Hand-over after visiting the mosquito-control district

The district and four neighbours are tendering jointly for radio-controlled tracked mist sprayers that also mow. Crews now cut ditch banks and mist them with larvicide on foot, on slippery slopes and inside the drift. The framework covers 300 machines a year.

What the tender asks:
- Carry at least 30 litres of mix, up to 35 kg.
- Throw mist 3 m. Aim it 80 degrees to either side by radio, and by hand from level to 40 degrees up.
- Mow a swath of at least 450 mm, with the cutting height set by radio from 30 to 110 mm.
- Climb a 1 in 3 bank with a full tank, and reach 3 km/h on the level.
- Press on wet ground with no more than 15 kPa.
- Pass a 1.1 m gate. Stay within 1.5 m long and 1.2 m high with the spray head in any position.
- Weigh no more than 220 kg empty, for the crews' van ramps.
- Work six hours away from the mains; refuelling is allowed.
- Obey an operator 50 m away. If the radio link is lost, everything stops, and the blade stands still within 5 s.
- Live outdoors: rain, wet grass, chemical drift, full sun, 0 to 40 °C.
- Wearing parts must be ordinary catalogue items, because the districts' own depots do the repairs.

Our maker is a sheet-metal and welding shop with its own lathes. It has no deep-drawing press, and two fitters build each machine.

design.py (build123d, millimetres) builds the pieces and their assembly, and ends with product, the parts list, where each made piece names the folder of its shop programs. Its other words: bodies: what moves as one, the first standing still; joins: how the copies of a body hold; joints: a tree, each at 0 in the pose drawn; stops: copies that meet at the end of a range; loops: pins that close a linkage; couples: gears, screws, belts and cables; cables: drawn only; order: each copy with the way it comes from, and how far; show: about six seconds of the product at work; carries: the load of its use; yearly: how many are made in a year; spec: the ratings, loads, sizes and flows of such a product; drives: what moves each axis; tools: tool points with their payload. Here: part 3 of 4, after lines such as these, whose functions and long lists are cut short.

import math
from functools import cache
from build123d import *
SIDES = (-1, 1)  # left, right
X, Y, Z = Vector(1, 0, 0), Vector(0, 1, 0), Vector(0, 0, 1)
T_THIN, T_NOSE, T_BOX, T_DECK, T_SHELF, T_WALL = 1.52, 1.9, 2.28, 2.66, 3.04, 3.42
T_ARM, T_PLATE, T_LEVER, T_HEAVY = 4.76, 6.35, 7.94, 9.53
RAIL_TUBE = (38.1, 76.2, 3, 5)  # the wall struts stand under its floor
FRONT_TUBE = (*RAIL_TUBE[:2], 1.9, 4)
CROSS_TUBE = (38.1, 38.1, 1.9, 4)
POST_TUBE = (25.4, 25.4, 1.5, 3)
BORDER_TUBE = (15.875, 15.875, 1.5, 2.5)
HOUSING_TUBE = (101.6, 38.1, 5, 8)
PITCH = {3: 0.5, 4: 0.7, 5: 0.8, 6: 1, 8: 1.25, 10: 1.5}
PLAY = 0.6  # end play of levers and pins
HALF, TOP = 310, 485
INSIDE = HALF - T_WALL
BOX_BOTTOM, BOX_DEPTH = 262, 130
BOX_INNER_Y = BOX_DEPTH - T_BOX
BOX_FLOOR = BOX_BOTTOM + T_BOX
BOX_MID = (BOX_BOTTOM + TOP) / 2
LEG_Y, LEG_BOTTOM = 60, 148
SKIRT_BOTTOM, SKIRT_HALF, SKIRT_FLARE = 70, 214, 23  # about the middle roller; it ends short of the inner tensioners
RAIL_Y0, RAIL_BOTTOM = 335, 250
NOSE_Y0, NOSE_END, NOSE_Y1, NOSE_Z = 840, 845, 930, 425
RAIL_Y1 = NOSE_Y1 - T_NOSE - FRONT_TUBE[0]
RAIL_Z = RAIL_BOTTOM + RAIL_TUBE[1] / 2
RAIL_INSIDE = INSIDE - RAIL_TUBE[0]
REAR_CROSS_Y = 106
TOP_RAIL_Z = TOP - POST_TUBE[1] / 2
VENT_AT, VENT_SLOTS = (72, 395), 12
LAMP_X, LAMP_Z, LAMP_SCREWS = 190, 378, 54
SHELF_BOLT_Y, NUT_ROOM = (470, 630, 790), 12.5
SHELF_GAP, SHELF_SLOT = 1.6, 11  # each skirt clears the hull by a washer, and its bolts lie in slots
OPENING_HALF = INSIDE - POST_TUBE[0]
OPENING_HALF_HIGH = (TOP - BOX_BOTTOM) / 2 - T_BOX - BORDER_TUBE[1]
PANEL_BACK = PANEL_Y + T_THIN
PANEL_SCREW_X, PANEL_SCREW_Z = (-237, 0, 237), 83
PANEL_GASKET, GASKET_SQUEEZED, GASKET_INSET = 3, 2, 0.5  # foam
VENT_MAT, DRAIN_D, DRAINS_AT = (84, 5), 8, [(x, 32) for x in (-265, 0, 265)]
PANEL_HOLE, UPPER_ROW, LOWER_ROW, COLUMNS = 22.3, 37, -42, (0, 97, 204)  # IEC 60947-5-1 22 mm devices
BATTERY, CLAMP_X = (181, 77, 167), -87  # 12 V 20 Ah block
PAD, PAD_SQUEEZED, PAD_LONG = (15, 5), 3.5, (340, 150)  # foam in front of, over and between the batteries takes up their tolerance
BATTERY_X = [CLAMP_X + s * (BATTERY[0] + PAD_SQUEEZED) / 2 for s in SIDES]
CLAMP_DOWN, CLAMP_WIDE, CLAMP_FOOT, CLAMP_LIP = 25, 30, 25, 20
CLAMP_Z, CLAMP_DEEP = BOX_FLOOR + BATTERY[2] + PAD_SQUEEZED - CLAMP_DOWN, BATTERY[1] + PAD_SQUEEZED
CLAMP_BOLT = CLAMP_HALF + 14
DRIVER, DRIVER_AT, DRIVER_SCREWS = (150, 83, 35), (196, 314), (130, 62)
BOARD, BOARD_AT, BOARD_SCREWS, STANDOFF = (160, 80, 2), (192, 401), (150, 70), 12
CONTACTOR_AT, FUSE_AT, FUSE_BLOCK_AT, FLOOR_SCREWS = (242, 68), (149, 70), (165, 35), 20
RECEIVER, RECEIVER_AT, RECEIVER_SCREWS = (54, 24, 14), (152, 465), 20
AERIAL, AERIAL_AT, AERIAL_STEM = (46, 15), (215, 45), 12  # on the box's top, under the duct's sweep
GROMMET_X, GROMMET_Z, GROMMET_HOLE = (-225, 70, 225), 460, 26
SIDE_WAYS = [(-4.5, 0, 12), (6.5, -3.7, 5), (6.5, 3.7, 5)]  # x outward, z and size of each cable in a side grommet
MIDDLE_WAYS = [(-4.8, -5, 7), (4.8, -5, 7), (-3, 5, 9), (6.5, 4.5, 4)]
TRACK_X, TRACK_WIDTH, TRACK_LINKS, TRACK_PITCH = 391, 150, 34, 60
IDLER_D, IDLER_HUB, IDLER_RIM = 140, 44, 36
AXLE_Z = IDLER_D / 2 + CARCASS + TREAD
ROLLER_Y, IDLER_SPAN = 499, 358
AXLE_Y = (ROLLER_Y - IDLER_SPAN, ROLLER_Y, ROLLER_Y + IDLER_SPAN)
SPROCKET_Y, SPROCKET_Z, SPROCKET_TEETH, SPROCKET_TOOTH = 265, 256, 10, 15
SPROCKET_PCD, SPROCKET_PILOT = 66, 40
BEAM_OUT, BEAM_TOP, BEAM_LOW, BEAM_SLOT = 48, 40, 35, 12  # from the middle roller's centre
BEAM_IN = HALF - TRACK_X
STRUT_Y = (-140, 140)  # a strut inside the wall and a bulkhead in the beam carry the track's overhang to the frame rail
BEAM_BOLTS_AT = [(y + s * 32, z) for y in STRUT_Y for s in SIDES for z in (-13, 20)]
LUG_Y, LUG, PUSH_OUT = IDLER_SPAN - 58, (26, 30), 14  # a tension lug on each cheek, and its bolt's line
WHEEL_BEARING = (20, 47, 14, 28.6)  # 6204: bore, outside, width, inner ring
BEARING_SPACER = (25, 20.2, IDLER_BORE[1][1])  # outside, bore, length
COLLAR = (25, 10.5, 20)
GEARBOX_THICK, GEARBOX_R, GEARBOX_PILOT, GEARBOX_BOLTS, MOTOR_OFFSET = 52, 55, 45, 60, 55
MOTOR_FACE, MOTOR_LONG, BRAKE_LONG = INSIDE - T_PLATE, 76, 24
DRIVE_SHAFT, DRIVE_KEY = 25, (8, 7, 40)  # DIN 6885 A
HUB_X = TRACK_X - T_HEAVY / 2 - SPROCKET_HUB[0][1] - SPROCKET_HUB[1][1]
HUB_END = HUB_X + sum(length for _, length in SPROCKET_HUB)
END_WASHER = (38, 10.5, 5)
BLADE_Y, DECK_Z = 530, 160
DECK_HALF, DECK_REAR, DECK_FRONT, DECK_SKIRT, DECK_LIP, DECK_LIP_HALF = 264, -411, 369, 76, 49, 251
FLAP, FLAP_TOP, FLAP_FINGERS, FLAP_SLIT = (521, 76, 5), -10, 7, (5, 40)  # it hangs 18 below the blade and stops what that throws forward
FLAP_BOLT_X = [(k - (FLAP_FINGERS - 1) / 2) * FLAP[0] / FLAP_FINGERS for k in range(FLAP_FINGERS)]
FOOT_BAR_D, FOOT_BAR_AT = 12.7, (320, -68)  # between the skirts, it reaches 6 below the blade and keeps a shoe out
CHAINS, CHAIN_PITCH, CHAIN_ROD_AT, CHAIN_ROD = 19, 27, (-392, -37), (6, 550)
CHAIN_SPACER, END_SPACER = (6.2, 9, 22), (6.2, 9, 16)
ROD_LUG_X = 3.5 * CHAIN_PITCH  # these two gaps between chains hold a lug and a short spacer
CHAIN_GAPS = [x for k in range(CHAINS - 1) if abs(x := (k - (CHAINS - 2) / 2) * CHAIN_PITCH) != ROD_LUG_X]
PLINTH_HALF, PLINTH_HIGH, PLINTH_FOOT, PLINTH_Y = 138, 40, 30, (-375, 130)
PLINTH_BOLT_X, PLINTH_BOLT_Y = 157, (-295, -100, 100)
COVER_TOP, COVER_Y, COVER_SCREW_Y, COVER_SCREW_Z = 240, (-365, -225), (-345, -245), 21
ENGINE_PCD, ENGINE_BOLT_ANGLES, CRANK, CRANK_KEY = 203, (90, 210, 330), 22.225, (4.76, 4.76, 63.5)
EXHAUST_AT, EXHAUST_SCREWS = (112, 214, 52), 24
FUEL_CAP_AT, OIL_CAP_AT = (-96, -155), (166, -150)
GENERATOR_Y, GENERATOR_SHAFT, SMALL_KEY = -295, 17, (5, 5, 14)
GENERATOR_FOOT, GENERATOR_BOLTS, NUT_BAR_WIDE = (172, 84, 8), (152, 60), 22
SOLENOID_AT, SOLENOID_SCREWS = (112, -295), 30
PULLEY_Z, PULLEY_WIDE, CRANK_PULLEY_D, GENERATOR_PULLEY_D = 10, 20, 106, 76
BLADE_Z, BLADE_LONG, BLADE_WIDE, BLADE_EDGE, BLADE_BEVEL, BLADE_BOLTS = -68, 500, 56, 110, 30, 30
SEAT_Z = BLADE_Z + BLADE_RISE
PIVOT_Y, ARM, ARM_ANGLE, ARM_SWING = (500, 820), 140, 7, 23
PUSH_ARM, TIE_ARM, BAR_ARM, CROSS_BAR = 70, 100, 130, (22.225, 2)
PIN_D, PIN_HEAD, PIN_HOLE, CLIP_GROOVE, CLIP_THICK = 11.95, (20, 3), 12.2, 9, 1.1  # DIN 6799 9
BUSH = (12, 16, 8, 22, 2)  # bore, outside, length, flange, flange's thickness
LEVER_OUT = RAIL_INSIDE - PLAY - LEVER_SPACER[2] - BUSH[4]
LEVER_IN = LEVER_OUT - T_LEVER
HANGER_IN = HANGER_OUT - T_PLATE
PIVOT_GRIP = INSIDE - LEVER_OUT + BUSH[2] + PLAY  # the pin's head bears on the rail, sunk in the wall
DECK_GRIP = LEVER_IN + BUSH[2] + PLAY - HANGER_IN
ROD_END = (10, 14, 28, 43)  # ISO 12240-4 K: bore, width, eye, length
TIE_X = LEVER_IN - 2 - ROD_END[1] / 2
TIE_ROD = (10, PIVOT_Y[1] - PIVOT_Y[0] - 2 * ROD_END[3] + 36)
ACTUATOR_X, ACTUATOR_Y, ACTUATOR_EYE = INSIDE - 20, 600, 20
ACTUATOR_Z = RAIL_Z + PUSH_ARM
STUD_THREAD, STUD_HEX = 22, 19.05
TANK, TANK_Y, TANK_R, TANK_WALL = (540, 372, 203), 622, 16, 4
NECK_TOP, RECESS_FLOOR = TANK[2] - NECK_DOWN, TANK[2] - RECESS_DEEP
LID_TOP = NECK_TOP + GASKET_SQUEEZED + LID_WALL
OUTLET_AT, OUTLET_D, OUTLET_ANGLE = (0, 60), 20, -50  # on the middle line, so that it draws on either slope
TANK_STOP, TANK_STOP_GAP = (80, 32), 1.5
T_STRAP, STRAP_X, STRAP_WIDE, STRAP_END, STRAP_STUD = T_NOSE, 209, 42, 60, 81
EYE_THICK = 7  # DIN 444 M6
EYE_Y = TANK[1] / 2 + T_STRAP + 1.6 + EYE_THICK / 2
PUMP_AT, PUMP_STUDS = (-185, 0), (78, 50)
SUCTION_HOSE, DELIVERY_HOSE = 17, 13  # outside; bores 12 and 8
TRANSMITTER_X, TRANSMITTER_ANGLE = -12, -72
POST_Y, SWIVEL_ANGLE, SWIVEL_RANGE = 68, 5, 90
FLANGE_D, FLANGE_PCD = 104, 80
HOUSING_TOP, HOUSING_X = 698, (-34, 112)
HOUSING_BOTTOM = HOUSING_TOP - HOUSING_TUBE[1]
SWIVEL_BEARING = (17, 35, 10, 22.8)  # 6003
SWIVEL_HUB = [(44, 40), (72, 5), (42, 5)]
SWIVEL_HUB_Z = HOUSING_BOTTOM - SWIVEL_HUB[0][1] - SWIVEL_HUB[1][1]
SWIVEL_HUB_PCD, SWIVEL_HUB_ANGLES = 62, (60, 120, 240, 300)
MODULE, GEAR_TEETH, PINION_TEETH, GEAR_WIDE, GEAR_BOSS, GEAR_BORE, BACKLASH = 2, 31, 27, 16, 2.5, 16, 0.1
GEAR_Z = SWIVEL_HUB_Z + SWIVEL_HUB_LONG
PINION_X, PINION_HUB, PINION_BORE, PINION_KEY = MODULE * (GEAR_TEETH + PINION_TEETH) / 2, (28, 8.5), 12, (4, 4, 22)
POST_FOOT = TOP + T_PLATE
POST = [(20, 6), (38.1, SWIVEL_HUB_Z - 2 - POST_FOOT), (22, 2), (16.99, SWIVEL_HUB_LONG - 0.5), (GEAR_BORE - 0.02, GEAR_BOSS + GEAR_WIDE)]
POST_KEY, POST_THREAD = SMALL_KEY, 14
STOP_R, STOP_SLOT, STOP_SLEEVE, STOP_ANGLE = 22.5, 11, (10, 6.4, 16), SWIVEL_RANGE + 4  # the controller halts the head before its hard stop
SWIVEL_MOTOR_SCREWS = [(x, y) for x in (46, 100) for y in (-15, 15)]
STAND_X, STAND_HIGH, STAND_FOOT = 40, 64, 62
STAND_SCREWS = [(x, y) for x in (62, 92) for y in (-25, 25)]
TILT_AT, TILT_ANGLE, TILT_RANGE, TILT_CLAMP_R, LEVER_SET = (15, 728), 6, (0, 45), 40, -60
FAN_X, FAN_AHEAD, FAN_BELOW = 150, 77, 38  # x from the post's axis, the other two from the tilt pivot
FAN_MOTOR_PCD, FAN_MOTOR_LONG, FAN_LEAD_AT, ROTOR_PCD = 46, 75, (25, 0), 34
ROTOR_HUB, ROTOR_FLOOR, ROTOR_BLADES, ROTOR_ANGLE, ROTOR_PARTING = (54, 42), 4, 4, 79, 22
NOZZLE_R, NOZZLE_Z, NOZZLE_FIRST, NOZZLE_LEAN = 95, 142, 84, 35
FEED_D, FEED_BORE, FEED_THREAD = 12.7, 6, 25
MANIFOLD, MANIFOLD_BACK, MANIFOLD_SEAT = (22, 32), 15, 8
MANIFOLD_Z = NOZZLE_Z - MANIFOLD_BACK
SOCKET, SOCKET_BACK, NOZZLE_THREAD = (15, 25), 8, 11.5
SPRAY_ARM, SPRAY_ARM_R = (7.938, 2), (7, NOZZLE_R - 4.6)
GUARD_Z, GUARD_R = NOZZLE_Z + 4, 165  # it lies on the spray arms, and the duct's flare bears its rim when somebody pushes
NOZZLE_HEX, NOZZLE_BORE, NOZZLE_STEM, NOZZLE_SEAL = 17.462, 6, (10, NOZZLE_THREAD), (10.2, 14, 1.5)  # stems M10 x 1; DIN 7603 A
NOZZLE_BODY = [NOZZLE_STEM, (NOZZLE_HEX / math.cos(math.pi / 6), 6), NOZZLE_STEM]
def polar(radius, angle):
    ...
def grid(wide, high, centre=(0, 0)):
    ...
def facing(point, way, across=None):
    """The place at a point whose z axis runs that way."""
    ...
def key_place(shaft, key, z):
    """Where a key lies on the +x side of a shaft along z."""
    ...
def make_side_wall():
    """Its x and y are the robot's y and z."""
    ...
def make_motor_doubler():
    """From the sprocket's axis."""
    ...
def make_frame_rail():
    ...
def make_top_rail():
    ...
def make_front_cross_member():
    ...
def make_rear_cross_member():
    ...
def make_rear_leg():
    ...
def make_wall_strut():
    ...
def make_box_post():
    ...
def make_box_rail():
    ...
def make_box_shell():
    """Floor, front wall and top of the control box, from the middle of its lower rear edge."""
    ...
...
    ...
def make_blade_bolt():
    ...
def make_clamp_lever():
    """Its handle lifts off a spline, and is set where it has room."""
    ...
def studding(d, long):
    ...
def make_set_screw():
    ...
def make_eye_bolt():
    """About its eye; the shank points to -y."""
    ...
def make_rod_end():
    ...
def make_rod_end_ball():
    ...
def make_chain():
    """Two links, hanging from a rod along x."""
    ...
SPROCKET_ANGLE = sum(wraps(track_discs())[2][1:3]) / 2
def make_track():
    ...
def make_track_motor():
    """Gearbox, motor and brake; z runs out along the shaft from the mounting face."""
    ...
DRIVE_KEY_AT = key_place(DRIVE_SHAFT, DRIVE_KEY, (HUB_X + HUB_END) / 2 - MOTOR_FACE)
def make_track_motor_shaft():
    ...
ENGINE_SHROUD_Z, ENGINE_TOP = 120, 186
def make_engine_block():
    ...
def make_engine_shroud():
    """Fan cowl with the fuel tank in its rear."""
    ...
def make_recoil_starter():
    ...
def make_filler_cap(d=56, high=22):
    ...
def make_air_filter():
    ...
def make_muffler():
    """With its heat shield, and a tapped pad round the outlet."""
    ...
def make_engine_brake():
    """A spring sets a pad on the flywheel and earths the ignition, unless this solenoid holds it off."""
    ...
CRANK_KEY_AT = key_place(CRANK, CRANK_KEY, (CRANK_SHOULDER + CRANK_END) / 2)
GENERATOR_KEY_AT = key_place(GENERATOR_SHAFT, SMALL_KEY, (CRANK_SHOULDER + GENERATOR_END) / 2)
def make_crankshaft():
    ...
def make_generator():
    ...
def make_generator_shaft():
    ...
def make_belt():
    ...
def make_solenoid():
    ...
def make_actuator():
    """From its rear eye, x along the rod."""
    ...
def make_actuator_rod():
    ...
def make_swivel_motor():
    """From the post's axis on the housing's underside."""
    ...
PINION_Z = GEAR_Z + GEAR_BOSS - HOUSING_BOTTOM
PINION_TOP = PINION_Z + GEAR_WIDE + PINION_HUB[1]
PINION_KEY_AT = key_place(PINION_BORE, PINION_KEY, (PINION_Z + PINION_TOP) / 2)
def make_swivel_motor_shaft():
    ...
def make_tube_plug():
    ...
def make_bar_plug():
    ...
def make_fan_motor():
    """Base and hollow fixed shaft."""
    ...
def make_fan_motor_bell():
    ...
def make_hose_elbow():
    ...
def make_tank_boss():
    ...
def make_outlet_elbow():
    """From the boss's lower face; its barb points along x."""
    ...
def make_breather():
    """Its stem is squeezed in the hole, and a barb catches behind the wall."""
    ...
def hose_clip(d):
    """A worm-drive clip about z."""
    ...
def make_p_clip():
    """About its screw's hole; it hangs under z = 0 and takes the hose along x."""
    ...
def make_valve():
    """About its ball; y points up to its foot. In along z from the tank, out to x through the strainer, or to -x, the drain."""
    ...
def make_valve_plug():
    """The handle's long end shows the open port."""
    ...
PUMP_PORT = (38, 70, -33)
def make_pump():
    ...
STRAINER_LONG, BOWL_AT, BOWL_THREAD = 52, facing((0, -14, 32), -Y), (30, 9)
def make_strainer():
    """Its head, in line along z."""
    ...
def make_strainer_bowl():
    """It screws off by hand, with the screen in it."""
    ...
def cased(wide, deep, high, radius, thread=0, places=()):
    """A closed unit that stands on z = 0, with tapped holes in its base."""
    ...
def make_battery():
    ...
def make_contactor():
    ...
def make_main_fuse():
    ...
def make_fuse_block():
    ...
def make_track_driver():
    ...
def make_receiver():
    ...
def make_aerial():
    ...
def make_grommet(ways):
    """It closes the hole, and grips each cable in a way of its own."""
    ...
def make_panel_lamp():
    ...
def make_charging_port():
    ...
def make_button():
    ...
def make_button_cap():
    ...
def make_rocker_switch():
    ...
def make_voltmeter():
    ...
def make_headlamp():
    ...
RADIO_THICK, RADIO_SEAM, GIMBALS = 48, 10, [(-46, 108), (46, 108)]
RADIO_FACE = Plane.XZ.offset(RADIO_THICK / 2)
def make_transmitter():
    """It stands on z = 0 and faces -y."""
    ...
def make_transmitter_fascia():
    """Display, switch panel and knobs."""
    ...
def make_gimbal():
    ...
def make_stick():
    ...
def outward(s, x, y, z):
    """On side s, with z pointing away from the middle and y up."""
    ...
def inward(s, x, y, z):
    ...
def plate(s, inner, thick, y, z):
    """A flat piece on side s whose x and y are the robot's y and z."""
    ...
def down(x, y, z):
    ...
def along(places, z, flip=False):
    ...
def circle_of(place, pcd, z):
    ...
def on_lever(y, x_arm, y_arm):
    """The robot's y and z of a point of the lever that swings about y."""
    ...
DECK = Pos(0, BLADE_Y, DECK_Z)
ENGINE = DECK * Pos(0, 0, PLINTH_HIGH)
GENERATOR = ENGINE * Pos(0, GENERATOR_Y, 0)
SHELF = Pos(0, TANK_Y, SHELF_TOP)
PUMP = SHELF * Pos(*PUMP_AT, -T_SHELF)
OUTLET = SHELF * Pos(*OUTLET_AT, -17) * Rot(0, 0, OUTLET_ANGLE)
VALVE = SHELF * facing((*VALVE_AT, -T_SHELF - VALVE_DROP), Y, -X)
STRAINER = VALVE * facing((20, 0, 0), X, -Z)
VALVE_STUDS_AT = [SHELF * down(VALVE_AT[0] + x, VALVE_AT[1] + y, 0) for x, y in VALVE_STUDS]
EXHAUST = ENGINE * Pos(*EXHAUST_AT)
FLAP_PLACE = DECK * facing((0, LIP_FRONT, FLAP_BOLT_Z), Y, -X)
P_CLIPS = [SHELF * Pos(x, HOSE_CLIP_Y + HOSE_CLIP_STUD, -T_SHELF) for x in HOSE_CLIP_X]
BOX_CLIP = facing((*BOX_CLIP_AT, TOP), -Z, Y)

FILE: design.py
RADIO = SHELF * Pos(TRANSMITTER_X, 0, LID_TOP) * Rot(0, 0, TRANSMITTER_ANGLE)
PANEL = facing((0, PANEL_BACK, BOX_MID), -Y, X)
POST_AXIS = Pos(0, POST_Y, 0)
HEAD = POST_AXIS * Rot(0, 0, SWIVEL_ANGLE)
HOUSING = HEAD * Pos(0, 0, HOUSING_BOTTOM)
TILT = HEAD * Pos(FAN_X, *TILT_AT) * Rot(90 - TILT_ANGLE, 0, 0)
FAN = TILT * Pos(0, -FAN_BELOW, FAN_AHEAD)
ROTOR = FAN * Rot(0, 0, ROTOR_ANGLE)
PINION_TURN = (180 + 180 / PINION_TEETH + SWIVEL_ANGLE * GEAR_TEETH / PINION_TEETH) % (360 / PINION_TEETH)
PINION = HOUSING * Pos(PINION_X, 0, 0) * Rot(0, 0, PINION_TURN)

BEAMS = [Pos(s * TRACK_X, ROLLER_Y, AXLE_Z) * Rot(0, 0, 90 - 90 * s) for s in SIDES]
WHEELS = [outward(s, TRACK_X, y, AXLE_Z) for s in SIDES for y in AXLE_Y]
END_WHEELS = [WHEELS[k] for k in (0, 2, 3, 5)]
WHEEL_BEARINGS = [w * Pos(0, 0, z) for w in WHEELS for z in (-IDLER_HUB / 2, IDLER_HUB / 2 - WHEEL_BEARING[2])]
LUGS = [facing((s * (TRACK_X + cheek), ROLLER_Y + k * LUG_Y, AXLE_Z), -k * Y, math.copysign(1, s * cheek) * X) for s in SIDES for cheek in (BEAM_OUT, BEAM_IN) for k in SIDES]
END_CHEEKS, ROLLER_CHEEKS = (along(wheels, BEAM_OUT) + along(wheels, BEAM_IN, True) for wheels in (END_WHEELS, WHEELS[1::3]))
PUSH_BOLT = 80
PUSH_HEAD = PUSH_BOLT - (IDLER_SPAN - LUG_Y - COLLAR[0] / 2)
MOTORS = [outward(s, MOTOR_FACE, SPROCKET_Y, SPROCKET_Z) for s in SIDES]
SHAFTS = [m * Rot(0, 0, 90 + s * (SPROCKET_ANGLE - 90)) for s, m in zip(SIDES, MOTORS)]
MOTOR_BOLTS = [m * Pos(x, y, T_PLATE + T_WALL) for m in MOTORS for x, y in grid(GEARBOX_BOLTS, GEARBOX_BOLTS)]
PIVOTS = [(s, y, RAIL_Z) for y in PIVOT_Y for s in SIDES]
DECK_PINS = [(s, *on_lever(y, -ARM, 0)) for y in PIVOT_Y for s in SIDES]
TIE_PINS = [(s, *on_lever(y, 0, TIE_ARM)) for y in PIVOT_Y for s in SIDES]
ROD_ENDS = [facing((s * TIE_X, y, z), X, Y if y < sum(PIVOT_Y) / 2 else -Y) for s, y, z in TIE_PINS]
PUSH_PIN = on_lever(PIVOT_Y[1], 0, PUSH_ARM)
PUSH_WAY = Vector(0, PUSH_PIN[0] - ACTUATOR_Y, PUSH_PIN[1] - ACTUATOR_Z)
STUD_CLIP = ACTUATOR_X + ACTUATOR_EYE / 2 + PLAY / 2
STRAP_ENDS = [SHELF * facing((s * STRAP_X, k * TANK[1] / 2, STRAP_STUD), k * Y, -k * X) for s in SIDES for k in SIDES]
EYES = [SHELF * Pos(x, y, 0) for x, y in grid(2 * STRAP_X, 2 * EYE_Y)]
ARMS = [FAN * Rot(0, 0, NOZZLE_FIRST + 120 * k) * Pos(0, 0, NOZZLE_Z) for k in range(3)]
SOCKETS = [a * Pos(NOZZLE_R, 0, 0) * Rot(-NOZZLE_LEAN, 0, 0) * Pos(0, 0, -SOCKET_BACK) for a in ARMS]
NOZZLE_SEATS = along(SOCKETS, SOCKET[1]) + [FAN * Pos(0, 0, MANIFOLD_Z + MANIFOLD[1])]
TILT_BOLTS = [TILT * facing((STAND_X - FAN_X, 0, z), -X, Y) for z in (0, TILT_CLAMP_R)]
DEVICES = [PANEL * Pos(x, y, T_THIN) for x, y in [(COLUMNS[0], UPPER_ROW), *((x, LOWER_ROW) for x in COLUMNS)]]
BAY_WALL = lambda x, z: facing((x, BOX_DEPTH, z), Y, -X)
BOX_WALL = lambda x, z: facing((x, BOX_INNER_Y, z), -Y, X)

LAMPS = [facing((s * LAMP_X, NOSE_Y1, LAMP_Z), Y, X) for s in SIDES]
GROMMETS = [facing((x, BOX_DEPTH, GROMMET_Z), -Y, math.copysign(1, x) * X) for x in GROMMET_X]
SHELF_BOLTS = [outward(s, HALF, y, TOP_RAIL_Z) for s in SIDES for y in SHELF_BOLT_Y]
GIMBAL_FLOORS = [RADIO * (RADIO_FACE * Pos(x, z, -8)) for x, z in GIMBALS]
PLINTH_BOLTS = [DECK * Pos(s * PLINTH_BOLT_X, y, 0) for s in SIDES for y in PLINTH_BOLT_Y]
BEAM_BOLTS = [inward(s, INSIDE, ROLLER_Y + y, AXLE_Z + z) for s in SIDES for y, z in BEAM_BOLTS_AT]
FLANGE_BOLTS = circle_of(POST_AXIS, FLANGE_PCD, POST_FOOT)
STOP = POST_AXIS * Pos(0, STOP_R, GEAR_Z + GEAR_BOSS + GEAR_WIDE)
SWIVEL_BEARINGS = [POST_AXIS * Pos(0, 0, z) for z in (SWIVEL_HUB_Z, GEAR_Z - SWIVEL_BEARING[2])]

PLACES = {
    # Hull
    "Side wall": [plate(s, INSIDE, T_WALL, 0, 0) for s in SIDES],
    "Motor doubler": [plate(s, MOTOR_FACE, T_PLATE, SPROCKET_Y, SPROCKET_Z) for s in SIDES],
    "Frame rail": [facing((s * (INSIDE - RAIL_TUBE[0] / 2), RAIL_Y0, RAIL_Z), Y, X) for s in SIDES],
    "Top rail": [facing((s * (INSIDE - POST_TUBE[0] / 2), BOX_DEPTH, TOP_RAIL_Z), Y, s * X) for s in SIDES],
    "Front cross member": [facing((-INSIDE, RAIL_Y1 + FRONT_TUBE[0] / 2, RAIL_Z), X, Y)],
    "Rear cross member": [facing((-INSIDE, REAR_CROSS_Y, BOX_BOTTOM - CROSS_TUBE[1] / 2), X, Y)],
    "Rear leg": [Pos(s * (INSIDE - POST_TUBE[0] / 2), LEG_Y + POST_TUBE[1] / 2, LEG_BOTTOM) for s in SIDES],
    "Wall strut": [Pos(s * (INSIDE - POST_TUBE[0] / 2), ROLLER_Y + y, SKIRT_BOTTOM) for s in SIDES for y in STRUT_Y],
    "Box shell": [Pos(0, 0, BOX_BOTTOM)],
    "Box post": [Pos(s * (INSIDE - POST_TUBE[0] / 2), POST_TUBE[1] / 2, BOX_FLOOR) for s in SIDES],
    "Box rail": [facing((-OPENING_HALF, BORDER_TUBE[0] / 2, BOX_MID + s * (OPENING_HALF_HIGH + BORDER_TUBE[1] / 2)), X, -Y) for s in SIDES],
    "Panel frame": along([PANEL], -GASKET_SQUEEZED - T_ARM),
    "Nose": [Pos(0, NOSE_Y1, RAIL_BOTTOM)],
    "Actuator lug": [plate(s, RAIL_INSIDE - T_LEVER, T_LEVER, ACTUATOR_Y, ACTUATOR_Z) for s in SIDES],
    "Headlamp": LAMPS,
    "Lamp screw": [p * Pos(s * LAMP_SCREWS, 0, 5) for p in LAMPS for s in SIDES],
    "Lamp nut": [p * down(s * LAMP_SCREWS, 0, -T_NOSE) for p in LAMPS for s in SIDES],
    # Control box
    "Panel": [PANEL],
    "Panel gasket": along([PANEL], -GASKET_SQUEEZED),
    "Vent mat": [inward(s, INSIDE, *VENT_AT) for s in SIDES],
    "Panel screw": [PANEL * Pos(x, s * PANEL_SCREW_Z, T_THIN) for s in SIDES for x in PANEL_SCREW_X],
    "Panel lamp": DEVICES[:1],
    "Charging port": DEVICES[1:2],
    "Stop button": DEVICES[2:3],
    "Stop button cap": DEVICES[2:3],
    "Power button": DEVICES[3:],
    "Power button cap": DEVICES[3:],
    "Panel nut": along(DEVICES, -T_THIN, True),
    "Rocker switch": [PANEL * Pos(COLUMNS[1], UPPER_ROW, T_THIN)],
    "Voltmeter": [PANEL * Pos(COLUMNS[2], UPPER_ROW, T_THIN)],
    "Battery": [Pos(x, BOX_INNER_Y - BATTERY[1] / 2, BOX_FLOOR) for x in BATTERY_X],
    "Battery clamp": [Pos(CLAMP_X, BOX_INNER_Y, CLAMP_Z)],
    "Clamp pad": [facing((CLAMP_X, BOX_INNER_Y - CLAMP_DEEP, CLAMP_Z), Y, X), down(CLAMP_X, BOX_INNER_Y - CLAMP_DEEP + CLAMP_LIP - PAD[0] / 2, CLAMP_Z + CLAMP_DOWN)],
    "Battery pad": [facing((CLAMP_X - PAD_SQUEEZED / 2, BOX_INNER_Y - BATTERY[1] / 2, BOX_FLOOR + BATTERY[2] / 2), X, Z)],
    "Clamp nut": along([BOX_WALL(CLAMP_X + s * CLAMP_BOLT, CLAMP_Z) for s in SIDES], T_THIN),
    "Clamp bolt": [BAY_WALL(CLAMP_X + s * CLAMP_BOLT, CLAMP_Z) for s in SIDES],
    "Track driver": [BOX_WALL(*DRIVER_AT)],
    "Driver screw": [BAY_WALL(*p) for p in grid(*DRIVER_SCREWS, DRIVER_AT)],
    "Standoff": along([BAY_WALL(*p) for p in grid(*BOARD_SCREWS, BOARD_AT)], 0, True),
    "Control board": along([BOX_WALL(*BOARD_AT)], STANDOFF - T_BOX),
    "Board screw": along([BOX_WALL(*p) for p in grid(*BOARD_SCREWS, BOARD_AT)], STANDOFF - T_BOX + BOARD[2]),
    "Contactor": [Pos(*CONTACTOR_AT, BOX_FLOOR)],
    "Main fuse": [Pos(*FUSE_AT, BOX_FLOOR)],
    "Fuse block": [Pos(*FUSE_BLOCK_AT, BOX_FLOOR)],
    "Floor screw": [down(x + s * FLOOR_SCREWS, y, BOX_BOTTOM) for x, y in (CONTACTOR_AT, FUSE_AT, FUSE_BLOCK_AT) for s in SIDES],
    "Receiver": [BOX_WALL(*RECEIVER_AT)],
    "Receiver screw": [BAY_WALL(RECEIVER_AT[0] + s * RECEIVER_SCREWS, RECEIVER_AT[1]) for s in SIDES],
    "Aerial": [Pos(*AERIAL_AT, TOP)],
    "Aerial nut": [down(*AERIAL_AT, TOP - T_BOX)],
    "Grommet": GROMMETS[::2],
    "Middle grommet": GROMMETS[1:2],
    # Running gear
    "Track": [Pos(s * TRACK_X, 0, 0) for s in SIDES],
    "Track beam": BEAMS,
    "Bulkhead": [b * facing((0, y + T_ARM / 2, 0), -Y, X) for b in BEAMS for y in STRUT_Y],
    "Tension lug": LUGS,
    "Beam bolt": BEAM_BOLTS,
    "Beam nut": along(BEAM_BOLTS, -2 * T_WALL, True),
    "Idler": along(WHEELS, -IDLER_HUB / 2),
    "Wheel bearing inner": WHEEL_BEARINGS,
    "Wheel bearing outer": WHEEL_BEARINGS,
    "Axle": along(WHEELS, BEAM_IN + T_WALL),
    "Bearing spacer": along(WHEELS, -BEARING_SPACER[2] / 2),
    "Axle spacer": along(WHEELS, IDLER_HUB / 2),
    "Tension collar": END_CHEEKS,
    "Axle washer": ROLLER_CHEEKS,
    "Axle bolt": along(ROLLER_CHEEKS, 2),
    "Collar bolt": along(END_CHEEKS, COLLAR[2]),
    "Tension bolt": [p * Pos(PUSH_OUT, 0, PUSH_HEAD) for p in LUGS],
    "Tension nut": [p * Pos(PUSH_OUT, 0, T_HEAVY) for p in LUGS],
    "Track motor": MOTORS,
    "Track motor shaft": SHAFTS,
    "Motor washer": MOTOR_BOLTS,
    "Motor bolt": along(MOTOR_BOLTS, 1.6),
    "Drive key": [p * DRIVE_KEY_AT for p in SHAFTS],
    "Sprocket hub": along(SHAFTS, HUB_X - MOTOR_FACE),
    "Sprocket": along(SHAFTS, TRACK_X - T_HEAVY / 2 - MOTOR_FACE),
    "Sprocket bolt": [b for p in SHAFTS for b in circle_of(p, SPROCKET_PCD, TRACK_X + T_HEAVY / 2 - MOTOR_FACE)],
    "End washer": along(SHAFTS, HUB_END - MOTOR_FACE) + [DECK * down(0, 0, SEAT_Z)],
    "End bolt": along(SHAFTS, HUB_END - MOTOR_FACE + END_WASHER[2]),
    # Deck
    "Deck": [DECK],
    "Hanger": [plate(s, HANGER_IN, T_PLATE, y, DECK_Z) for s, y, z in DECK_PINS],
    "Rod lug": [DECK * plate(s, ROD_LUG_X - CHAIN_SPACER[2] / 2, T_ARM, *CHAIN_ROD_AT) for s in SIDES],
    "Chain rod": [DECK * facing((CHAIN_ROD[1] / 2, *CHAIN_ROD_AT), X)],
    "Chain": [DECK * Pos((k - (CHAINS - 1) / 2) * CHAIN_PITCH, *CHAIN_ROD_AT) for k in range(CHAINS)],
    "Chain spacer": [DECK * facing((x - CHAIN_SPACER[2] / 2, *CHAIN_ROD_AT), X) for x in CHAIN_GAPS],
    "End spacer": [DECK * inward(s, x, *CHAIN_ROD_AT) for x in (DECK_HALF - T_DECK - 0.1, ROD_LUG_X + CHAIN_SPACER[2] / 2) for s in SIDES],
    "Chain nut": [DECK * outward(s, DECK_HALF, *CHAIN_ROD_AT) for s in SIDES],
    "Foot bar": [DECK * facing((T_DECK - DECK_HALF, *FOOT_BAR_AT), X)],
    "Front flap": [FLAP_PLACE],
    "Flap strip": along([FLAP_PLACE], FLAP[2]),
    "Flap bolt": [FLAP_PLACE * Pos(x, 0, FLAP[2] + T_DECK) for x in FLAP_BOLT_X],
    "Flap nut": [FLAP_PLACE * down(x, 0, -T_DECK) for x in FLAP_BOLT_X],
    "Plinth": [DECK],
    "Plinth bolt": along(PLINTH_BOLTS, -T_DECK, True),
    "Plinth nut": along(PLINTH_BOLTS, T_WALL),
    "Generator cover": [DECK],
    "Cover bolt": [DECK * outward(s, PLINTH_HALF + T_THIN, y, COVER_SCREW_Z) for s in SIDES for y in COVER_SCREW_Y],
    "Cover nut": [DECK * inward(s, PLINTH_HALF - T_WALL, y, COVER_SCREW_Z) for s in SIDES for y in COVER_SCREW_Y],
    "Engine block": [ENGINE],
    "Engine shroud": [ENGINE],
    "Recoil starter": [ENGINE],
    "Fuel cap": [ENGINE * Pos(*FUEL_CAP_AT, ENGINE_TOP + 3)],
    "Oil cap": [ENGINE * Pos(*OIL_CAP_AT, 160)],
    "Air filter": [ENGINE],
    "Muffler": [ENGINE],
    "Engine brake": [ENGINE],
    "Tailpipe": [EXHAUST * facing((0, 0, 0), X, Y)],
    "Exhaust flange": [EXHAUST * facing((0, 0, 0), Y, X)],
    "Exhaust screw": [EXHAUST * facing((s * EXHAUST_SCREWS, T_ARM, 0), Y, X) for s in SIDES],
    "Crankshaft": [ENGINE],
    "Engine bolt": [ENGINE * down(*polar(ENGINE_PCD / 2, a), -T_WALL) for a in ENGINE_BOLT_ANGLES],
    "Crank key": [ENGINE * CRANK_KEY_AT],
    "Crank pulley": [DECK * Pos(0, 0, PULLEY_Z)],
    "Blade adapter": [DECK * Pos(0, 0, SEAT_Z + T_ARM)],
    "Blade": [DECK * Pos(0, 0, BLADE_Z)],
    "Blade bolt": [DECK * down(0, 0, SEAT_Z - END_WASHER[2])],
    "Blade drive bolt": [DECK * down(0, s * BLADE_BOLTS, SEAT_Z) for s in SIDES],
    "Generator": [GENERATOR],
    "Generator shaft": [GENERATOR],
    "Generator washer": [GENERATOR * Pos(x, y, GENERATOR_FOOT[2]) for x, y in grid(*GENERATOR_BOLTS)],
    "Generator bolt": [GENERATOR * Pos(x, y, GENERATOR_FOOT[2] + 1.6) for x, y in grid(*GENERATOR_BOLTS)],
    "Nut bar": [GENERATOR * down(s * GENERATOR_BOLTS[0] / 2, 0, -T_WALL) for s in SIDES],
    "Generator key": [GENERATOR * GENERATOR_KEY_AT],
    "Generator pulley": [DECK * Pos(0, GENERATOR_Y, PULLEY_Z)],
    "Wide washer": [DECK * down(0, GENERATOR_Y, PULLEY_Z)],
    "Pulley bolt": [DECK * down(0, GENERATOR_Y, PULLEY_Z - 2)],
    "Belt": [DECK * Pos(0, 0, PULLEY_Z + PULLEY_WIDE / 2)],
    "Solenoid": [ENGINE * Pos(*SOLENOID_AT, 0)],
    "Solenoid screw": [ENGINE * Pos(SOLENOID_AT[0], SOLENOID_AT[1] + s * SOLENOID_SCREWS, 2) for s in SIDES],
    "Solenoid nut": [ENGINE * down(SOLENOID_AT[0], SOLENOID_AT[1] + s * SOLENOID_SCREWS, -T_WALL) for s in SIDES],
    # Deck lift
    "Rear lever": [plate(s, LEVER_IN, T_LEVER, y, z) * Rot(0, 0, -ARM_ANGLE) for s, y, z in PIVOTS[:2]],
    "Front lever": [plate(s, LEVER_IN, T_LEVER, y, z) * Rot(0, 0, -ARM_ANGLE) for s, y, z in PIVOTS[2:]],
    "Cross bar": [facing((-LEVER_OUT, *on_lever(PIVOT_Y[1], 0, BAR_ARM)), X)],
    "Bar plug": [outward(s, LEVER_OUT, *on_lever(PIVOT_Y[1], 0, BAR_ARM)) for s in SIDES],
    "Bush": [outward(s, LEVER_OUT, y, z) for s, y, z in PIVOTS] + [inward(s, LEVER_IN, y, z) for s, y, z in DECK_PINS],
    "Lever spacer": [outward(s, LEVER_OUT + BUSH[4] + PLAY / 2, y, z) for s, y, z in PIVOTS],
    "Pivot pin": [inward(s, INSIDE + PIN_HEAD[1], y, z) for s, y, z in PIVOTS],
    "Deck pin": [outward(s, HANGER_IN - PIN_HEAD[1], y, z) for s, y, z in DECK_PINS],
    "E-clip": [inward(s, INSIDE - PIVOT_GRIP, y, z) for s, y, z in PIVOTS] + [outward(s, HANGER_IN + DECK_GRIP, y, z) for s, y, z in DECK_PINS]
    + [outward(s, STUD_CLIP, y, z) for y, z in ((ACTUATOR_Y, ACTUATOR_Z), PUSH_PIN) for s in SIDES],
    "Tie rod": [facing((s * TIE_X, y + (PIVOT_Y[1] - PIVOT_Y[0] + TIE_ROD[1]) / 2, z), Y) for s, y, z in TIE_PINS[:2]],
    "Rod end": ROD_ENDS,
    "Rod end ball": ROD_ENDS,
    "Tie rod nut": [p * facing((ROD_END[3], 0, 0), X, Y) for p in ROD_ENDS],
    "Tie washer": [inward(s, LEVER_IN, y, z) for s, y, z in TIE_PINS],
    "Tie bolt": [inward(s, TIE_X - ROD_END[1] / 2, y, z) for s, y, z in TIE_PINS],
    "Tie nut": [outward(s, LEVER_OUT, y, z) for s, y, z in TIE_PINS],
    "Case stud": [outward(s, RAIL_INSIDE - STUD_THREAD, ACTUATOR_Y, ACTUATOR_Z) for s in SIDES],
    "Rod stud": [outward(s, LEVER_OUT - STUD_THREAD, *PUSH_PIN) for s in SIDES],
    "Stud nut": [inward(s, x, y, z) for x, y, z in ((RAIL_INSIDE - T_LEVER, ACTUATOR_Y, ACTUATOR_Z), (LEVER_IN, *PUSH_PIN)) for s in SIDES],
    "Actuator": [facing((s * ACTUATOR_X, ACTUATOR_Y, ACTUATOR_Z), X, PUSH_WAY) for s in SIDES],
    "Actuator rod": [facing((s * ACTUATOR_X, *PUSH_PIN), X, PUSH_WAY) for s in SIDES],
    # Tank and pump
    "Shelf": [SHELF],
    "Tank stop": [SHELF * plate(s, TANK[0] / 2 + TANK_STOP_GAP, T_ARM, 0, 0) for s in SIDES],
    "Shelf washer": SHELF_BOLTS + along(SHELF_BOLTS, SHELF_GAP + T_SHELF),
    "Shelf bolt": along(SHELF_BOLTS, SHELF_GAP + T_SHELF + 1.6),
    "Shelf nut": [inward(s, INSIDE, y, TOP_RAIL_Z) for s in SIDES for y in SHELF_BOLT_Y],
    "Tank": [SHELF],
    "Filler neck": [SHELF * Pos(0, 0, RECESS_FLOOR)],
    "Lid gasket": [SHELF * Pos(0, 0, NECK_TOP)],
    "Lid": [SHELF * Pos(0, 0, LID_TOP)],
    "Strap": [SHELF * Pos(s * STRAP_X, 0, 0) for s in SIDES],
    "Strap stud": STRAP_ENDS,
    "Strap washer": along(STRAP_ENDS, T_STRAP),
    "Eye bolt": along(STRAP_ENDS, T_STRAP + 1.6 + EYE_THICK / 2),
    "Strap nut": along(STRAP_ENDS, T_STRAP + 1.6 + EYE_THICK),
    "Eye nut": EYES,
    "Draw nut": along(EYES, -T_SHELF, True),
    "Tank boss": [SHELF * Pos(*OUTLET_AT, 0)],
    "Outlet elbow": [OUTLET],
    "Breather": [SHELF * breather_place()],
    "Valve": [VALVE],
    "Valve plug": [VALVE],
    "Valve stud": VALVE_STUDS_AT,
    "Valve nut": along(VALVE_STUDS_AT, T_SHELF + 4),
    "Pump": [PUMP],
    "Pump stud": [PUMP * down(x, y, T_SHELF) for x, y in grid(*PUMP_STUDS)],
    "Pump nut": [PUMP * down(x, y, -4) for x, y in grid(*PUMP_STUDS)],
    "Strainer": [STRAINER],
    "Strainer bowl": [STRAINER * BOWL_AT],
    "Suction clip": [OUTLET * facing((29, 0, -11), X, -Y), VALVE * facing((0, 0, 31), Z, X), STRAINER * facing((0, 0, STRAINER_LONG + 11), Z, X), PUMP * facing((PUMP_PORT[0] + 13, *PUMP_PORT[1:]), X, Y)],
    "Delivery clip": [PUMP * facing((-PUMP_PORT[0] - 10, *PUMP_PORT[1:]), -X, Y), FAN * facing((0, -18, -5 - FEED_THREAD), -Y, X)],
    "P-clip": P_CLIPS + [BOX_CLIP],
    "Clip stud": along(P_CLIPS, T_SHELF, True) + along([BOX_CLIP], T_BOX, True),
    "Clip nut": along(P_CLIPS + [BOX_CLIP], -1.6, True),
    "Transmitter": [RADIO],
    "Transmitter fascia": [RADIO],
    "Gimbal": GIMBAL_FLOORS,
    "Stick": along(GIMBAL_FLOORS, 5),
    # Swivel
    "Post flange": [POST_AXIS * Pos(0, 0, TOP)],
    "Post": [POST_AXIS * Pos(0, 0, POST_FOOT - POST[0][1])],
    "Flange washer": FLANGE_BOLTS,
    "Flange bolt": along(FLANGE_BOLTS, 1.6),
    "Flange nut": along(FLANGE_BOLTS, -T_PLATE - T_BOX, True),
    "Swivel hub": [HEAD * Pos(0, 0, SWIVEL_HUB_Z)],
    "Swivel bearing inner": SWIVEL_BEARINGS,
    "Swivel bearing outer": SWIVEL_BEARINGS,
    "Swivel spacer": along(SWIVEL_BEARINGS[:1], SWIVEL_BEARING[2]),
    "Swivel housing": [HOUSING],
    "Hub screw": [HOUSING * down(*polar(SWIVEL_HUB_PCD / 2, a), -SWIVEL_HUB[1][1]) for a in SWIVEL_HUB_ANGLES],
    "Post key": [POST_AXIS * key_place(GEAR_BORE, POST_KEY, GEAR_Z - 0.5 + POST[-1][1] / 2)],
    "Post gear": [POST_AXIS * Pos(0, 0, GEAR_Z)],
    "Gear washer": [POST_AXIS * Pos(0, 0, GEAR_Z + GEAR_BOSS + GEAR_WIDE)],
    "Gear screw": [POST_AXIS * Pos(0, 0, GEAR_Z + GEAR_BOSS + GEAR_WIDE + 1.6)],
    "Stop sleeve": [STOP],
    "Stop washer": along([STOP], STOP_SLEEVE[2]),
    "Stop bolt": along([STOP], STOP_SLEEVE[2] + 1.6),
    "Swivel motor": [HOUSING],
    "Swivel motor shaft": [PINION],
    "Swivel motor screw": [HOUSING * down(x, y, -36) for x, y in SWIVEL_MOTOR_SCREWS],
    "Pinion": along([PINION], PINION_Z),
    "Pinion key": [PINION * PINION_KEY_AT],
    "Set screw": [PINION * facing((PINION_BORE / 2 + PINION_KEY[1] / 2 - 0.1 + 6, 0, PINION_TOP - PINION_HUB[1] / 2), X)],
    "Tube plug": [HOUSING * facing((x, 0, HOUSING_TUBE[1] / 2), s * X, Y) for s, x in zip(SIDES, HOUSING_X)],
    "Tilt stand": [HEAD * Pos(STAND_X, 0, HOUSING_TOP)],
    "Stand screw": [HEAD * Pos(x, y, HOUSING_TOP + T_ARM) for x, y in STAND_SCREWS],
    "Tilt washer": TILT_BOLTS[:1] + along(TILT_BOLTS[1:], -T_ARM - T_LEVER, True),
    "Tilt bolt": along(TILT_BOLTS[:1], 1.6),
    "Coach bolt": TILT_BOLTS[1:],
    "Tilt nut": along(TILT_BOLTS[:1], -T_ARM - T_LEVER, True),
    "Clamp lever": [TILT_BOLTS[1] * down(0, 0, -T_ARM - T_LEVER - WASHER[8][2]) * Rot(0, 0, LEVER_SET)],
    # Fan
    "Tilt arm": [FAN],
    "Duct": [FAN],
    "Fan motor": [FAN],
    "Fan motor bell": [ROTOR],
    "Fan motor screw": along(circle_of(FAN, FAN_MOTOR_PCD, 0), -T_LEVER, True),
    "Rotor": along([ROTOR], FAN_MOTOR_LONG),
    "Rotor washer": circle_of(ROTOR, ROTOR_PCD, FAN_MOTOR_LONG + ROTOR_FLOOR),
    "Rotor screw": circle_of(ROTOR, ROTOR_PCD, FAN_MOTOR_LONG + ROTOR_FLOOR + 0.8),
    "Feed pipe": along([FAN], -FEED_THREAD),
    "Feed nut": along([FAN], -T_LEVER, True),
    "Hose elbow": along([FAN], 10 - FEED_THREAD),
    "Manifold hub": [FAN * Rot(0, 0, NOZZLE_FIRST) * Pos(0, 0, MANIFOLD_Z)],
    "Spray arm": [a * facing((SPRAY_ARM_R[0], 0, 0), X) for a in ARMS],
    "Mouth guard": [FAN * Rot(0, 0, NOZZLE_FIRST) * Pos(0, 0, GUARD_Z)],
    "Nozzle socket": SOCKETS,
    "Nozzle seal": NOZZLE_SEATS + along(NOZZLE_SEATS, NOZZLE_SEAL[2] + NOZZLE_BODY[1][1]),
    "Nozzle body": along(NOZZLE_SEATS, NOZZLE_SEAL[2] - NOZZLE_THREAD),
    "Swirl core": along(NOZZLE_SEATS, NOZZLE_SEAL[2] + NOZZLE_BODY[1][1] + NOZZLE_THREAD),
    "Nozzle cap": along(NOZZLE_SEATS, 2 * NOZZLE_SEAL[2] + NOZZLE_BODY[1][1]),
}


def copies(name, shape):
    return [place * shape for place in PLACES[name]]


if __name__ == "__main__":
    assembly = Compound(children=[
        *copies("Side wall", make_side_wall()),  # Side wall
        *copies("Motor doubler", make_motor_doubler()),  # Motor doubler
        *copies("Frame rail", make_frame_rail()),  # Frame rail
        *copies("Top rail", make_top_rail()),  # Top rail
        *copies("Front cross member", make_front_cross_member()),  # Front cross member
        *copies("Rear cross member", make_rear_cross_member()),  # Rear cross member
        *copies("Rear leg", make_rear_leg()),  # Rear leg
        *copies("Wall strut", make_wall_strut()),  # Wall strut
        *copies("Box shell", make_box_shell()),  # Box shell
        *copies("Box post", make_box_post()),  # Box post
        *copies("Box rail", make_box_rail()),  # Box rail
        *copies("Panel frame", make_panel_frame()),  # Panel frame
        *copies("Nose", make_nose()),  # Nose
        *copies("Actuator lug", make_actuator_lug()),  # Actuator lug
        *copies("Headlamp", make_headlamp()),  # Headlamp
        *copies("Lamp screw", screw(4, 10, "pan")),  # Lamp screw
        *copies("Lamp nut", clinch_nut(4)),  # Lamp nut
        *copies("Panel", make_panel()),  # Panel
        *copies("Panel gasket", make_panel_gasket()),  # Panel gasket
        *copies("Vent mat", stud(*VENT_MAT)),  # Vent mat
        *copies("Panel screw", screw(5, 10, "button")),  # Panel screw
        *copies("Panel lamp", make_panel_lamp()),  # Panel lamp

        *copies("Charging port", make_charging_port()),  # Charging port
        *copies("Stop button", make_button()),  # Stop button
        *copies("Stop button cap", make_button_cap()),  # Stop button cap
        *copies("Power button", make_button()),  # Power button
        *copies("Power button cap", make_button_cap()),  # Power button cap
        *copies("Panel nut", ring(22, 29, 6)),  # Panel nut
        *copies("Rocker switch", make_rocker_switch()),  # Rocker switch
        *copies("Voltmeter", make_voltmeter()),  # Voltmeter
        *copies("Battery", make_battery()),  # Battery
        *copies("Battery clamp", make_battery_clamp()),  # Battery clamp
        *copies("Clamp pad", cased(PAD_LONG[0], *PAD, 1)),  # Clamp pad
        *copies("Battery pad", cased(PAD_LONG[1], *PAD, 1)),  # Battery pad
        *copies("Clamp nut", clinch_nut(6)),  # Clamp nut
        *copies("Clamp bolt", bolt(6, 10)),  # Clamp bolt
        *copies("Track driver", make_track_driver()),  # Track driver
        *copies("Driver screw", screw(4, 10, "cap")),  # Driver screw
        *copies("Standoff", ring(3, 4.2, 12)),  # Standoff
        *copies("Control board", make_control_board()),  # Control board
        *copies("Board screw", screw(3, 6, "pan")),  # Board screw
        *copies("Contactor", make_contactor()),  # Contactor
        *copies("Main fuse", make_main_fuse()),  # Main fuse
        *copies("Fuse block", make_fuse_block()),  # Fuse block
        *copies("Floor screw", screw(5, 10, "button")),  # Floor screw
        *copies("Receiver", make_receiver()),  # Receiver
        *copies("Receiver screw", screw(4, 8, "pan")),  # Receiver screw
        *copies("Aerial", make_aerial()),  # Aerial
        *copies("Aerial nut", nut(10, "thin")),  # Aerial nut
        *copies("Grommet", make_grommet(SIDE_WAYS)),  # Grommet
        *copies("Middle grommet", make_grommet(MIDDLE_WAYS)),  # Middle grommet
        *copies("Track", make_track()),  # Track
        *copies("Track beam", make_track_beam()),  # Track beam
        *copies("Bulkhead", make_bulkhead()),  # Bulkhead
        *copies("Tension lug", make_tension_lug()),  # Tension lug
        *copies("Beam bolt", bolt(10, 20)),  # Beam bolt
        *copies("Beam nut", nut(10, "lock")),  # Beam nut
        *copies("Idler", make_idler()),  # Idler
        *copies("Wheel bearing inner", inner_ring(WHEEL_BEARING)),  # Wheel bearing inner
        *copies("Wheel bearing outer", outer_ring(WHEEL_BEARING)),  # Wheel bearing outer
        *copies("Axle", make_axle()),  # Axle
        *copies("Bearing spacer", make_bearing_spacer()),  # Bearing spacer
        *copies("Axle spacer", make_axle_spacer()),  # Axle spacer
        *copies("Tension collar", make_tension_collar()),  # Tension collar
        *copies("Axle washer", ring(*WASHER[10])),  # Axle washer
        *copies("Axle bolt", bolt(10, 25)),  # Axle bolt
        *copies("Collar bolt", bolt(10, 40)),  # Collar bolt
        *copies("Tension bolt", bolt(10, PUSH_BOLT)),  # Tension bolt
        *copies("Tension nut", nut(10)),  # Tension nut
        *copies("Track motor", make_track_motor()),  # Track motor
        *copies("Track motor shaft", make_track_motor_shaft()),  # Track motor shaft
        *copies("Motor washer", ring(*WASHER[8])),  # Motor washer
        *copies("Motor bolt", bolt(8, 25)),  # Motor bolt
        *copies("Drive key", key(*DRIVE_KEY)),  # Drive key
        *copies("Sprocket hub", make_sprocket_hub()),  # Sprocket hub
        *copies("Sprocket", make_sprocket()),  # Sprocket
        *copies("Sprocket bolt", bolt(8, 20)),  # Sprocket bolt
        *copies("End washer", make_end_washer()),  # End washer
        *copies("End bolt", bolt(10, 25)),  # End bolt
        *copies("Deck", make_deck()),  # Deck
        *copies("Hanger", make_hanger()),  # Hanger
        *copies("Rod lug", make_rod_lug()),  # Rod lug
        *copies("Chain rod", studding(*CHAIN_ROD)),  # Chain rod
        *copies("Chain", make_chain()),  # Chain
        *copies("Chain spacer", ring(*CHAIN_SPACER)),  # Chain spacer
        *copies("End spacer", ring(*END_SPACER)),  # End spacer
        *copies("Chain nut", nut(6, "lock")),  # Chain nut
        *copies("Foot bar", make_foot_bar()),  # Foot bar
        *copies("Front flap", make_front_flap()),  # Front flap
        *copies("Flap strip", make_flap_strip()),  # Flap strip
        *copies("Flap bolt", bolt(6, 20)),  # Flap bolt
        *copies("Flap nut", nut(6, "lock")),  # Flap nut
        *copies("Plinth", make_plinth()),  # Plinth
        *copies("Plinth bolt", bolt(8, 20)),  # Plinth bolt
        *copies("Plinth nut", nut(8, "lock")),  # Plinth nut
        *copies("Generator cover", make_generator_cover()),  # Generator cover
        *copies("Cover bolt", bolt(6, 10)),  # Cover bolt
        *copies("Cover nut", clinch_nut(6)),  # Cover nut
        *copies("Engine block", make_engine_block()),  # Engine block
        *copies("Engine shroud", make_engine_shroud()),  # Engine shroud
        *copies("Recoil starter", make_recoil_starter()),  # Recoil starter
        *copies("Fuel cap", make_filler_cap()),  # Fuel cap
        *copies("Oil cap", make_filler_cap(26, 16)),  # Oil cap
        *copies("Air filter", make_air_filter()),  # Air filter
        *copies("Muffler", make_muffler()),  # Muffler
        *copies("Engine brake", make_engine_brake()),  # Engine brake
        *copies("Tailpipe", make_tailpipe()),  # Tailpipe
        *copies("Exhaust flange", make_exhaust_flange()),  # Exhaust flange
        *copies("Exhaust screw", screw(6, 12, "cap")),  # Exhaust screw
        *copies("Crankshaft", make_crankshaft()),  # Crankshaft
        *copies("Engine bolt", bolt(8, 20)),  # Engine bolt
        *copies("Crank key", key(*CRANK_KEY)),  # Crank key
        *copies("Crank pulley", make_crank_pulley()),  # Crank pulley
        *copies("Blade adapter", make_blade_adapter()),  # Blade adapter
        *copies("Blade", make_blade()),  # Blade
        *copies("Blade bolt", make_blade_bolt()),  # Blade bolt
        *copies("Blade drive bolt", bolt(8, 16)),  # Blade drive bolt
        *copies("Generator", make_generator()),  # Generator
        *copies("Generator shaft", make_generator_shaft()),  # Generator shaft
        *copies("Generator washer", ring(*WASHER[8])),  # Generator washer
        *copies("Generator bolt", bolt(8, 25)),  # Generator bolt
        *copies("Nut bar", make_nut_bar()),  # Nut bar
        *copies("Generator key", key(*SMALL_KEY)),  # Generator key
        *copies("Generator pulley", make_generator_pulley()),  # Generator pulley
        *copies("Wide washer", ring(6.4, 24, 2)),  # Wide washer
        *copies("Pulley bolt", bolt(6, 16)),  # Pulley bolt
        *copies("Belt", make_belt()),  # Belt
        *copies("Solenoid", make_solenoid()),  # Solenoid
        *copies("Solenoid screw", screw(5, 8, "cap")),  # Solenoid screw
        *copies("Solenoid nut", clinch_nut(5)),  # Solenoid nut
        *copies("Rear lever", make_rear_lever()),  # Rear lever
        *copies("Front lever", make_front_lever()),  # Front lever
        *copies("Cross bar", make_cross_bar()),  # Cross bar
        *copies("Bar plug", make_bar_plug()),  # Bar plug
        *copies("Bush", make_bush()),  # Bush
        *copies("Lever spacer", make_lever_spacer()),  # Lever spacer
        *copies("Pivot pin", make_pivot_pin()),  # Pivot pin
        *copies("Deck pin", make_deck_pin()),  # Deck pin
        *copies("E-clip", make_e_clip()),  # E-clip
        *copies("Tie rod", studding(*TIE_ROD)),  # Tie rod
        *copies("Rod end", make_rod_end()),  # Rod end
        *copies("Rod end ball", make_rod_end_ball()),  # Rod end ball
        *copies("Tie rod nut", nut(10, "thin")),  # Tie rod nut
        *copies("Tie washer", ring(*WASHER[10])),  # Tie washer
        *copies("Tie bolt", bolt(10, 40)),  # Tie bolt
        *copies("Tie nut", nut(10, "lock")),  # Tie nut
        *copies("Case stud", make_case_stud()),  # Case stud
        *copies("Rod stud", make_rod_stud()),  # Rod stud
        *copies("Stud nut", nut(10, "lock")),  # Stud nut
        *copies("Actuator", make_actuator()),  # Actuator
        *copies("Actuator rod", make_actuator_rod()),  # Actuator rod
        *copies("Shelf", make_shelf()),  # Shelf
        *copies("Tank stop", make_tank_stop()),  # Tank stop
        *copies("Shelf washer", ring(*WASHER[6])),  # Shelf washer
        *copies("Shelf bolt", bolt(6, 16)),  # Shelf bolt
        *copies("Shelf nut", clinch_nut(6)),  # Shelf nut
        *copies("Tank", make_tank()),  # Tank
        *copies("Filler neck", make_filler_neck()),  # Filler neck
        *copies("Lid gasket", make_lid_gasket()),  # Lid gasket
        *copies("Lid", make_lid()),  # Lid
        *copies("Strap", make_strap()),  # Strap
        *copies("Strap stud", stud(6, 20)),  # Strap stud
        *copies("Strap washer", ring(*WASHER[6])),  # Strap washer
        *copies("Eye bolt", make_eye_bolt()),  # Eye bolt
        *copies("Strap nut", nut(6, "lock")),  # Strap nut
        *copies("Eye nut", nut(6)),  # Eye nut
        *copies("Draw nut", nut(6, "lock")),  # Draw nut
        *copies("Tank boss", make_tank_boss()),  # Tank boss
        *copies("Outlet elbow", make_outlet_elbow()),  # Outlet elbow
        *copies("Breather", make_breather()),  # Breather
        *copies("Valve", make_valve()),  # Valve
        *copies("Valve plug", make_valve_plug()),  # Valve plug
        *copies("Valve stud", stud(5, 16)),  # Valve stud
        *copies("Valve nut", nut(5, "lock")),  # Valve nut
        *copies("Pump", make_pump()),  # Pump
        *copies("Pump stud", stud(5, 16)),  # Pump stud
        *copies("Pump nut", nut(5, "lock")),  # Pump nut
        *copies("Strainer", make_strainer()),  # Strainer
        *copies("Strainer bowl", make_strainer_bowl()),  # Strainer bowl
        *copies("Suction clip", hose_clip(SUCTION_HOSE)),  # Suction clip
        *copies("Delivery clip", hose_clip(DELIVERY_HOSE)),  # Delivery clip
        *copies("P-clip", make_p_clip()),  # P-clip
        *copies("Clip stud", stud(5, 12)),  # Clip stud
        *copies("Clip nut", nut(5, "lock")),  # Clip nut
        *copies("Transmitter", make_transmitter()),  # Transmitter
        *copies("Transmitter fascia", make_transmitter_fascia()),  # Transmitter fascia
        *copies("Gimbal", make_gimbal()),  # Gimbal
        *copies("Stick", make_stick()),  # Stick
        *copies("Post flange", make_post_flange()),  # Post flange
        *copies("Post", make_post()),  # Post
        *copies("Flange washer", ring(*WASHER[8])),  # Flange washer
        *copies("Flange bolt", bolt(8, 20)),  # Flange bolt
        *copies("Flange nut", nut(8, "lock")),  # Flange nut
        *copies("Swivel hub", make_swivel_hub()),  # Swivel hub
        *copies("Swivel bearing inner", inner_ring(SWIVEL_BEARING)),  # Swivel bearing inner
        *copies("Swivel bearing outer", outer_ring(SWIVEL_BEARING)),  # Swivel bearing outer
        *copies("Swivel spacer", make_swivel_spacer()),  # Swivel spacer
        *copies("Swivel housing", make_swivel_housing()),  # Swivel housing
        *copies("Hub screw", screw(5, 10, "cap")),  # Hub screw
        *copies("Post key", key(*POST_KEY)),  # Post key
        *copies("Post gear", make_post_gear()),  # Post gear
        *copies("Gear washer", ring(6.4, 18, 1.6)),  # Gear washer
        *copies("Gear screw", screw(6, 12, "cap")),  # Gear screw
        *copies("Stop sleeve", ring(STOP_SLEEVE[1], STOP_SLEEVE[0], STOP_SLEEVE[2])),  # Stop sleeve
        *copies("Stop washer", ring(6.4, 18, 1.6)),  # Stop washer
        *copies("Stop bolt", bolt(6, 30)),  # Stop bolt
        *copies("Swivel motor", make_swivel_motor()),  # Swivel motor
        *copies("Swivel motor shaft", make_swivel_motor_shaft()),  # Swivel motor shaft
        *copies("Swivel motor screw", screw(4, 40, "cap")),  # Swivel motor screw
        *copies("Pinion", make_pinion()),  # Pinion
        *copies("Pinion key", key(*PINION_KEY)),  # Pinion key
        *copies("Set screw", make_set_screw()),  # Set screw
        *copies("Tube plug", make_tube_plug()),  # Tube plug
        *copies("Tilt stand", make_tilt_stand()),  # Tilt stand
        *copies("Stand screw", screw(5, 10, "cap")),  # Stand screw
        *copies("Tilt washer", ring(*WASHER[8])),  # Tilt washer
        *copies("Tilt bolt", bolt(8, 25)),  # Tilt bolt
        *copies("Coach bolt", coach_bolt(8, 25)),  # Coach bolt
        *copies("Tilt nut", nut(8, "lock")),  # Tilt nut
        *copies("Clamp lever", make_clamp_lever()),  # Clamp lever
        *copies("Tilt arm", make_tilt_arm()),  # Tilt arm
        *copies("Duct", make_duct()),  # Duct
        *copies("Fan motor", make_fan_motor()),  # Fan motor
        *copies("Fan motor bell", make_fan_motor_bell()),  # Fan motor bell
        *copies("Fan motor screw", screw(5, 16, "cap")),  # Fan motor screw
        *copies("Rotor", make_rotor()),  # Rotor
        *copies("Rotor washer", ring(*WASHER[4])),  # Rotor washer
        *copies("Rotor screw", screw(4, 12, "cap")),  # Rotor screw
        *copies("Feed pipe", make_feed_pipe()),  # Feed pipe
        *copies("Feed nut", nut(10, "thin")),  # Feed nut
        *copies("Hose elbow", make_hose_elbow()),  # Hose elbow
        *copies("Manifold hub", make_manifold_hub()),  # Manifold hub
        *copies("Spray arm", make_spray_arm()),  # Spray arm
        *copies("Mouth guard", make_mouth_guard()),  # Mouth guard
        *copies("Nozzle socket", make_nozzle_socket()),  # Nozzle socket
        *copies("Nozzle seal", ring(*NOZZLE_SEAL)),  # Nozzle seal
        *copies("Nozzle body", make_nozzle_body()),  # Nozzle body
        *copies("Swirl core", make_swirl_core()),  # Swirl core
        *copies("Nozzle cap", make_nozzle_cap()),  # Nozzle cap
    ])


# ---- The product

RED, BLACK, ZINC, STAINLESS = "#d80a14 paint", "black paint", "zinc steel", "stainless steel"
S235, FREE_CUTTING, STEEL_304, ALUMINIUM, BRASS = "mild steel S235", "free-cutting steel 11SMnPb30", "stainless steel 304", "aluminium 6061-T6", "brass C360"
ENGINE_NAME = "vertical-shaft petrol engine (four-stroke motor) 196 cc 4 kW with governor, automatic choke, 24 V electric start, shielded muffler and a spring flywheel brake with 24 V release"
GENERATOR_NAME = "permanent-magnet generator 1500 W with 27.4 V float-charge regulator, limited to 54 A"
TRACK_MOTOR = "brushless gear motor 24 V 500 W 32:1 with Hall sensors and spring brake"
SWIVEL_MOTOR = "worm gear motor 24 V 30 W 5 rpm 13 N m with a potentiometer on its output shaft"
FAN_MOTOR = "sealed hollow-shaft brushless motor 24 V 300 W 4000 rpm with built-in driver, limited to 21 A"
ACTUATOR_NAME = "linear actuator 24 V 30 W 1000 N, 55 stroke, with limit switches"
ROD_END_NAME = "rod end SI10, M10 female"
WHEEL_BEARING_NAME, SWIVEL_BEARING_NAME = "sealed ball bearing 6204-2RS C3", "sealed ball bearing 6003-2RS"
VALVE_NAME = "three-way L-port ball valve on a foot, two 12 mm barbs and G3/8"
STRAINER_NAME = "suction strainer G3/8 with screw-off bowl, 50 mesh"
RADIO_NAME = "radio transmitter 2.4 GHz 8 channels, four AA cells"
STOP_BUTTON, POWER_BUTTON = "22 mm short latching stop button, normally closed, 24 V 5 A", "22 mm short momentary push button, normally open, 24 V 5 A"


def made(folder, material, finish, **more):
    return {"folder": folder, "material": material, "finish": finish, **more}


def unit(name, finish, grams, **more):
    return {"bought": name, "finish": finish, "grams": grams, **more}


def thread(d, start, end, pitch=None, male=False):
    return {"male": male, "d": d, "pitch": pitch or PITCH[d], "from": list(start), "to": list(end)}


def tapped_holes(d, places, mouth, floor):
    return [thread(d, (x, y, mouth), (x, y, floor)) for x, y in places]


def named(*items):
    """Copies' names: "Pin" is every pin, ("Pin", 2, 3) those two."""
    picks = [(item, *range(1, len(PLACES[item]) + 1)) if isinstance(item, str) else item for item in items]
    return [f"{name}-{k}" for name, *numbers in picks for k in numbers]


def place_of(copy):
    name, _, k = copy.rpartition("-")
    return PLACES[name][int(k) - 1]


def spot(place, *point):
    return [round(v, 3) for v in (place * Pos(*(point or (0, 0, 0)))).position]


def way(place, direction=Z):
    return [round(v, 5) + 0.0 for v in (place * Pos(direction)).position - place.position]


def put(item, travel=40, own=Z):
    """Steps that bring the copies in against their own axis."""
    sides = {}
    for copy in named(item):
        sides.setdefault(tuple(way(place_of(copy), own)), []).append(copy)
    return [{"put": group, "from": list(side), "travel": travel} for side, group in sides.items()]


def bring(items, side, travel):
    return [{"put": items if isinstance(items, list) else named(items), "from": list(side), "travel": travel}]


def lead(items, *path):
    return [{"put": items if isinstance(items, list) else named(items), "path": [list(move) for move in path]}]


def start(*items):
    return [{"put": named(*items)}]


def group(name, steps):
    return [{"group": name, "steps": steps}]


def joined(kind, *pairs):
    """Each pair of lists copy by copy; a single copy stands against all of the other list."""
    lists = [(named(a), named(b)) for a, b in pairs]
    return [[a[k * len(a) // n], b[k * len(b) // n], kind] for a, b in lists for n in [max(len(a), len(b))] for k in range(n)]
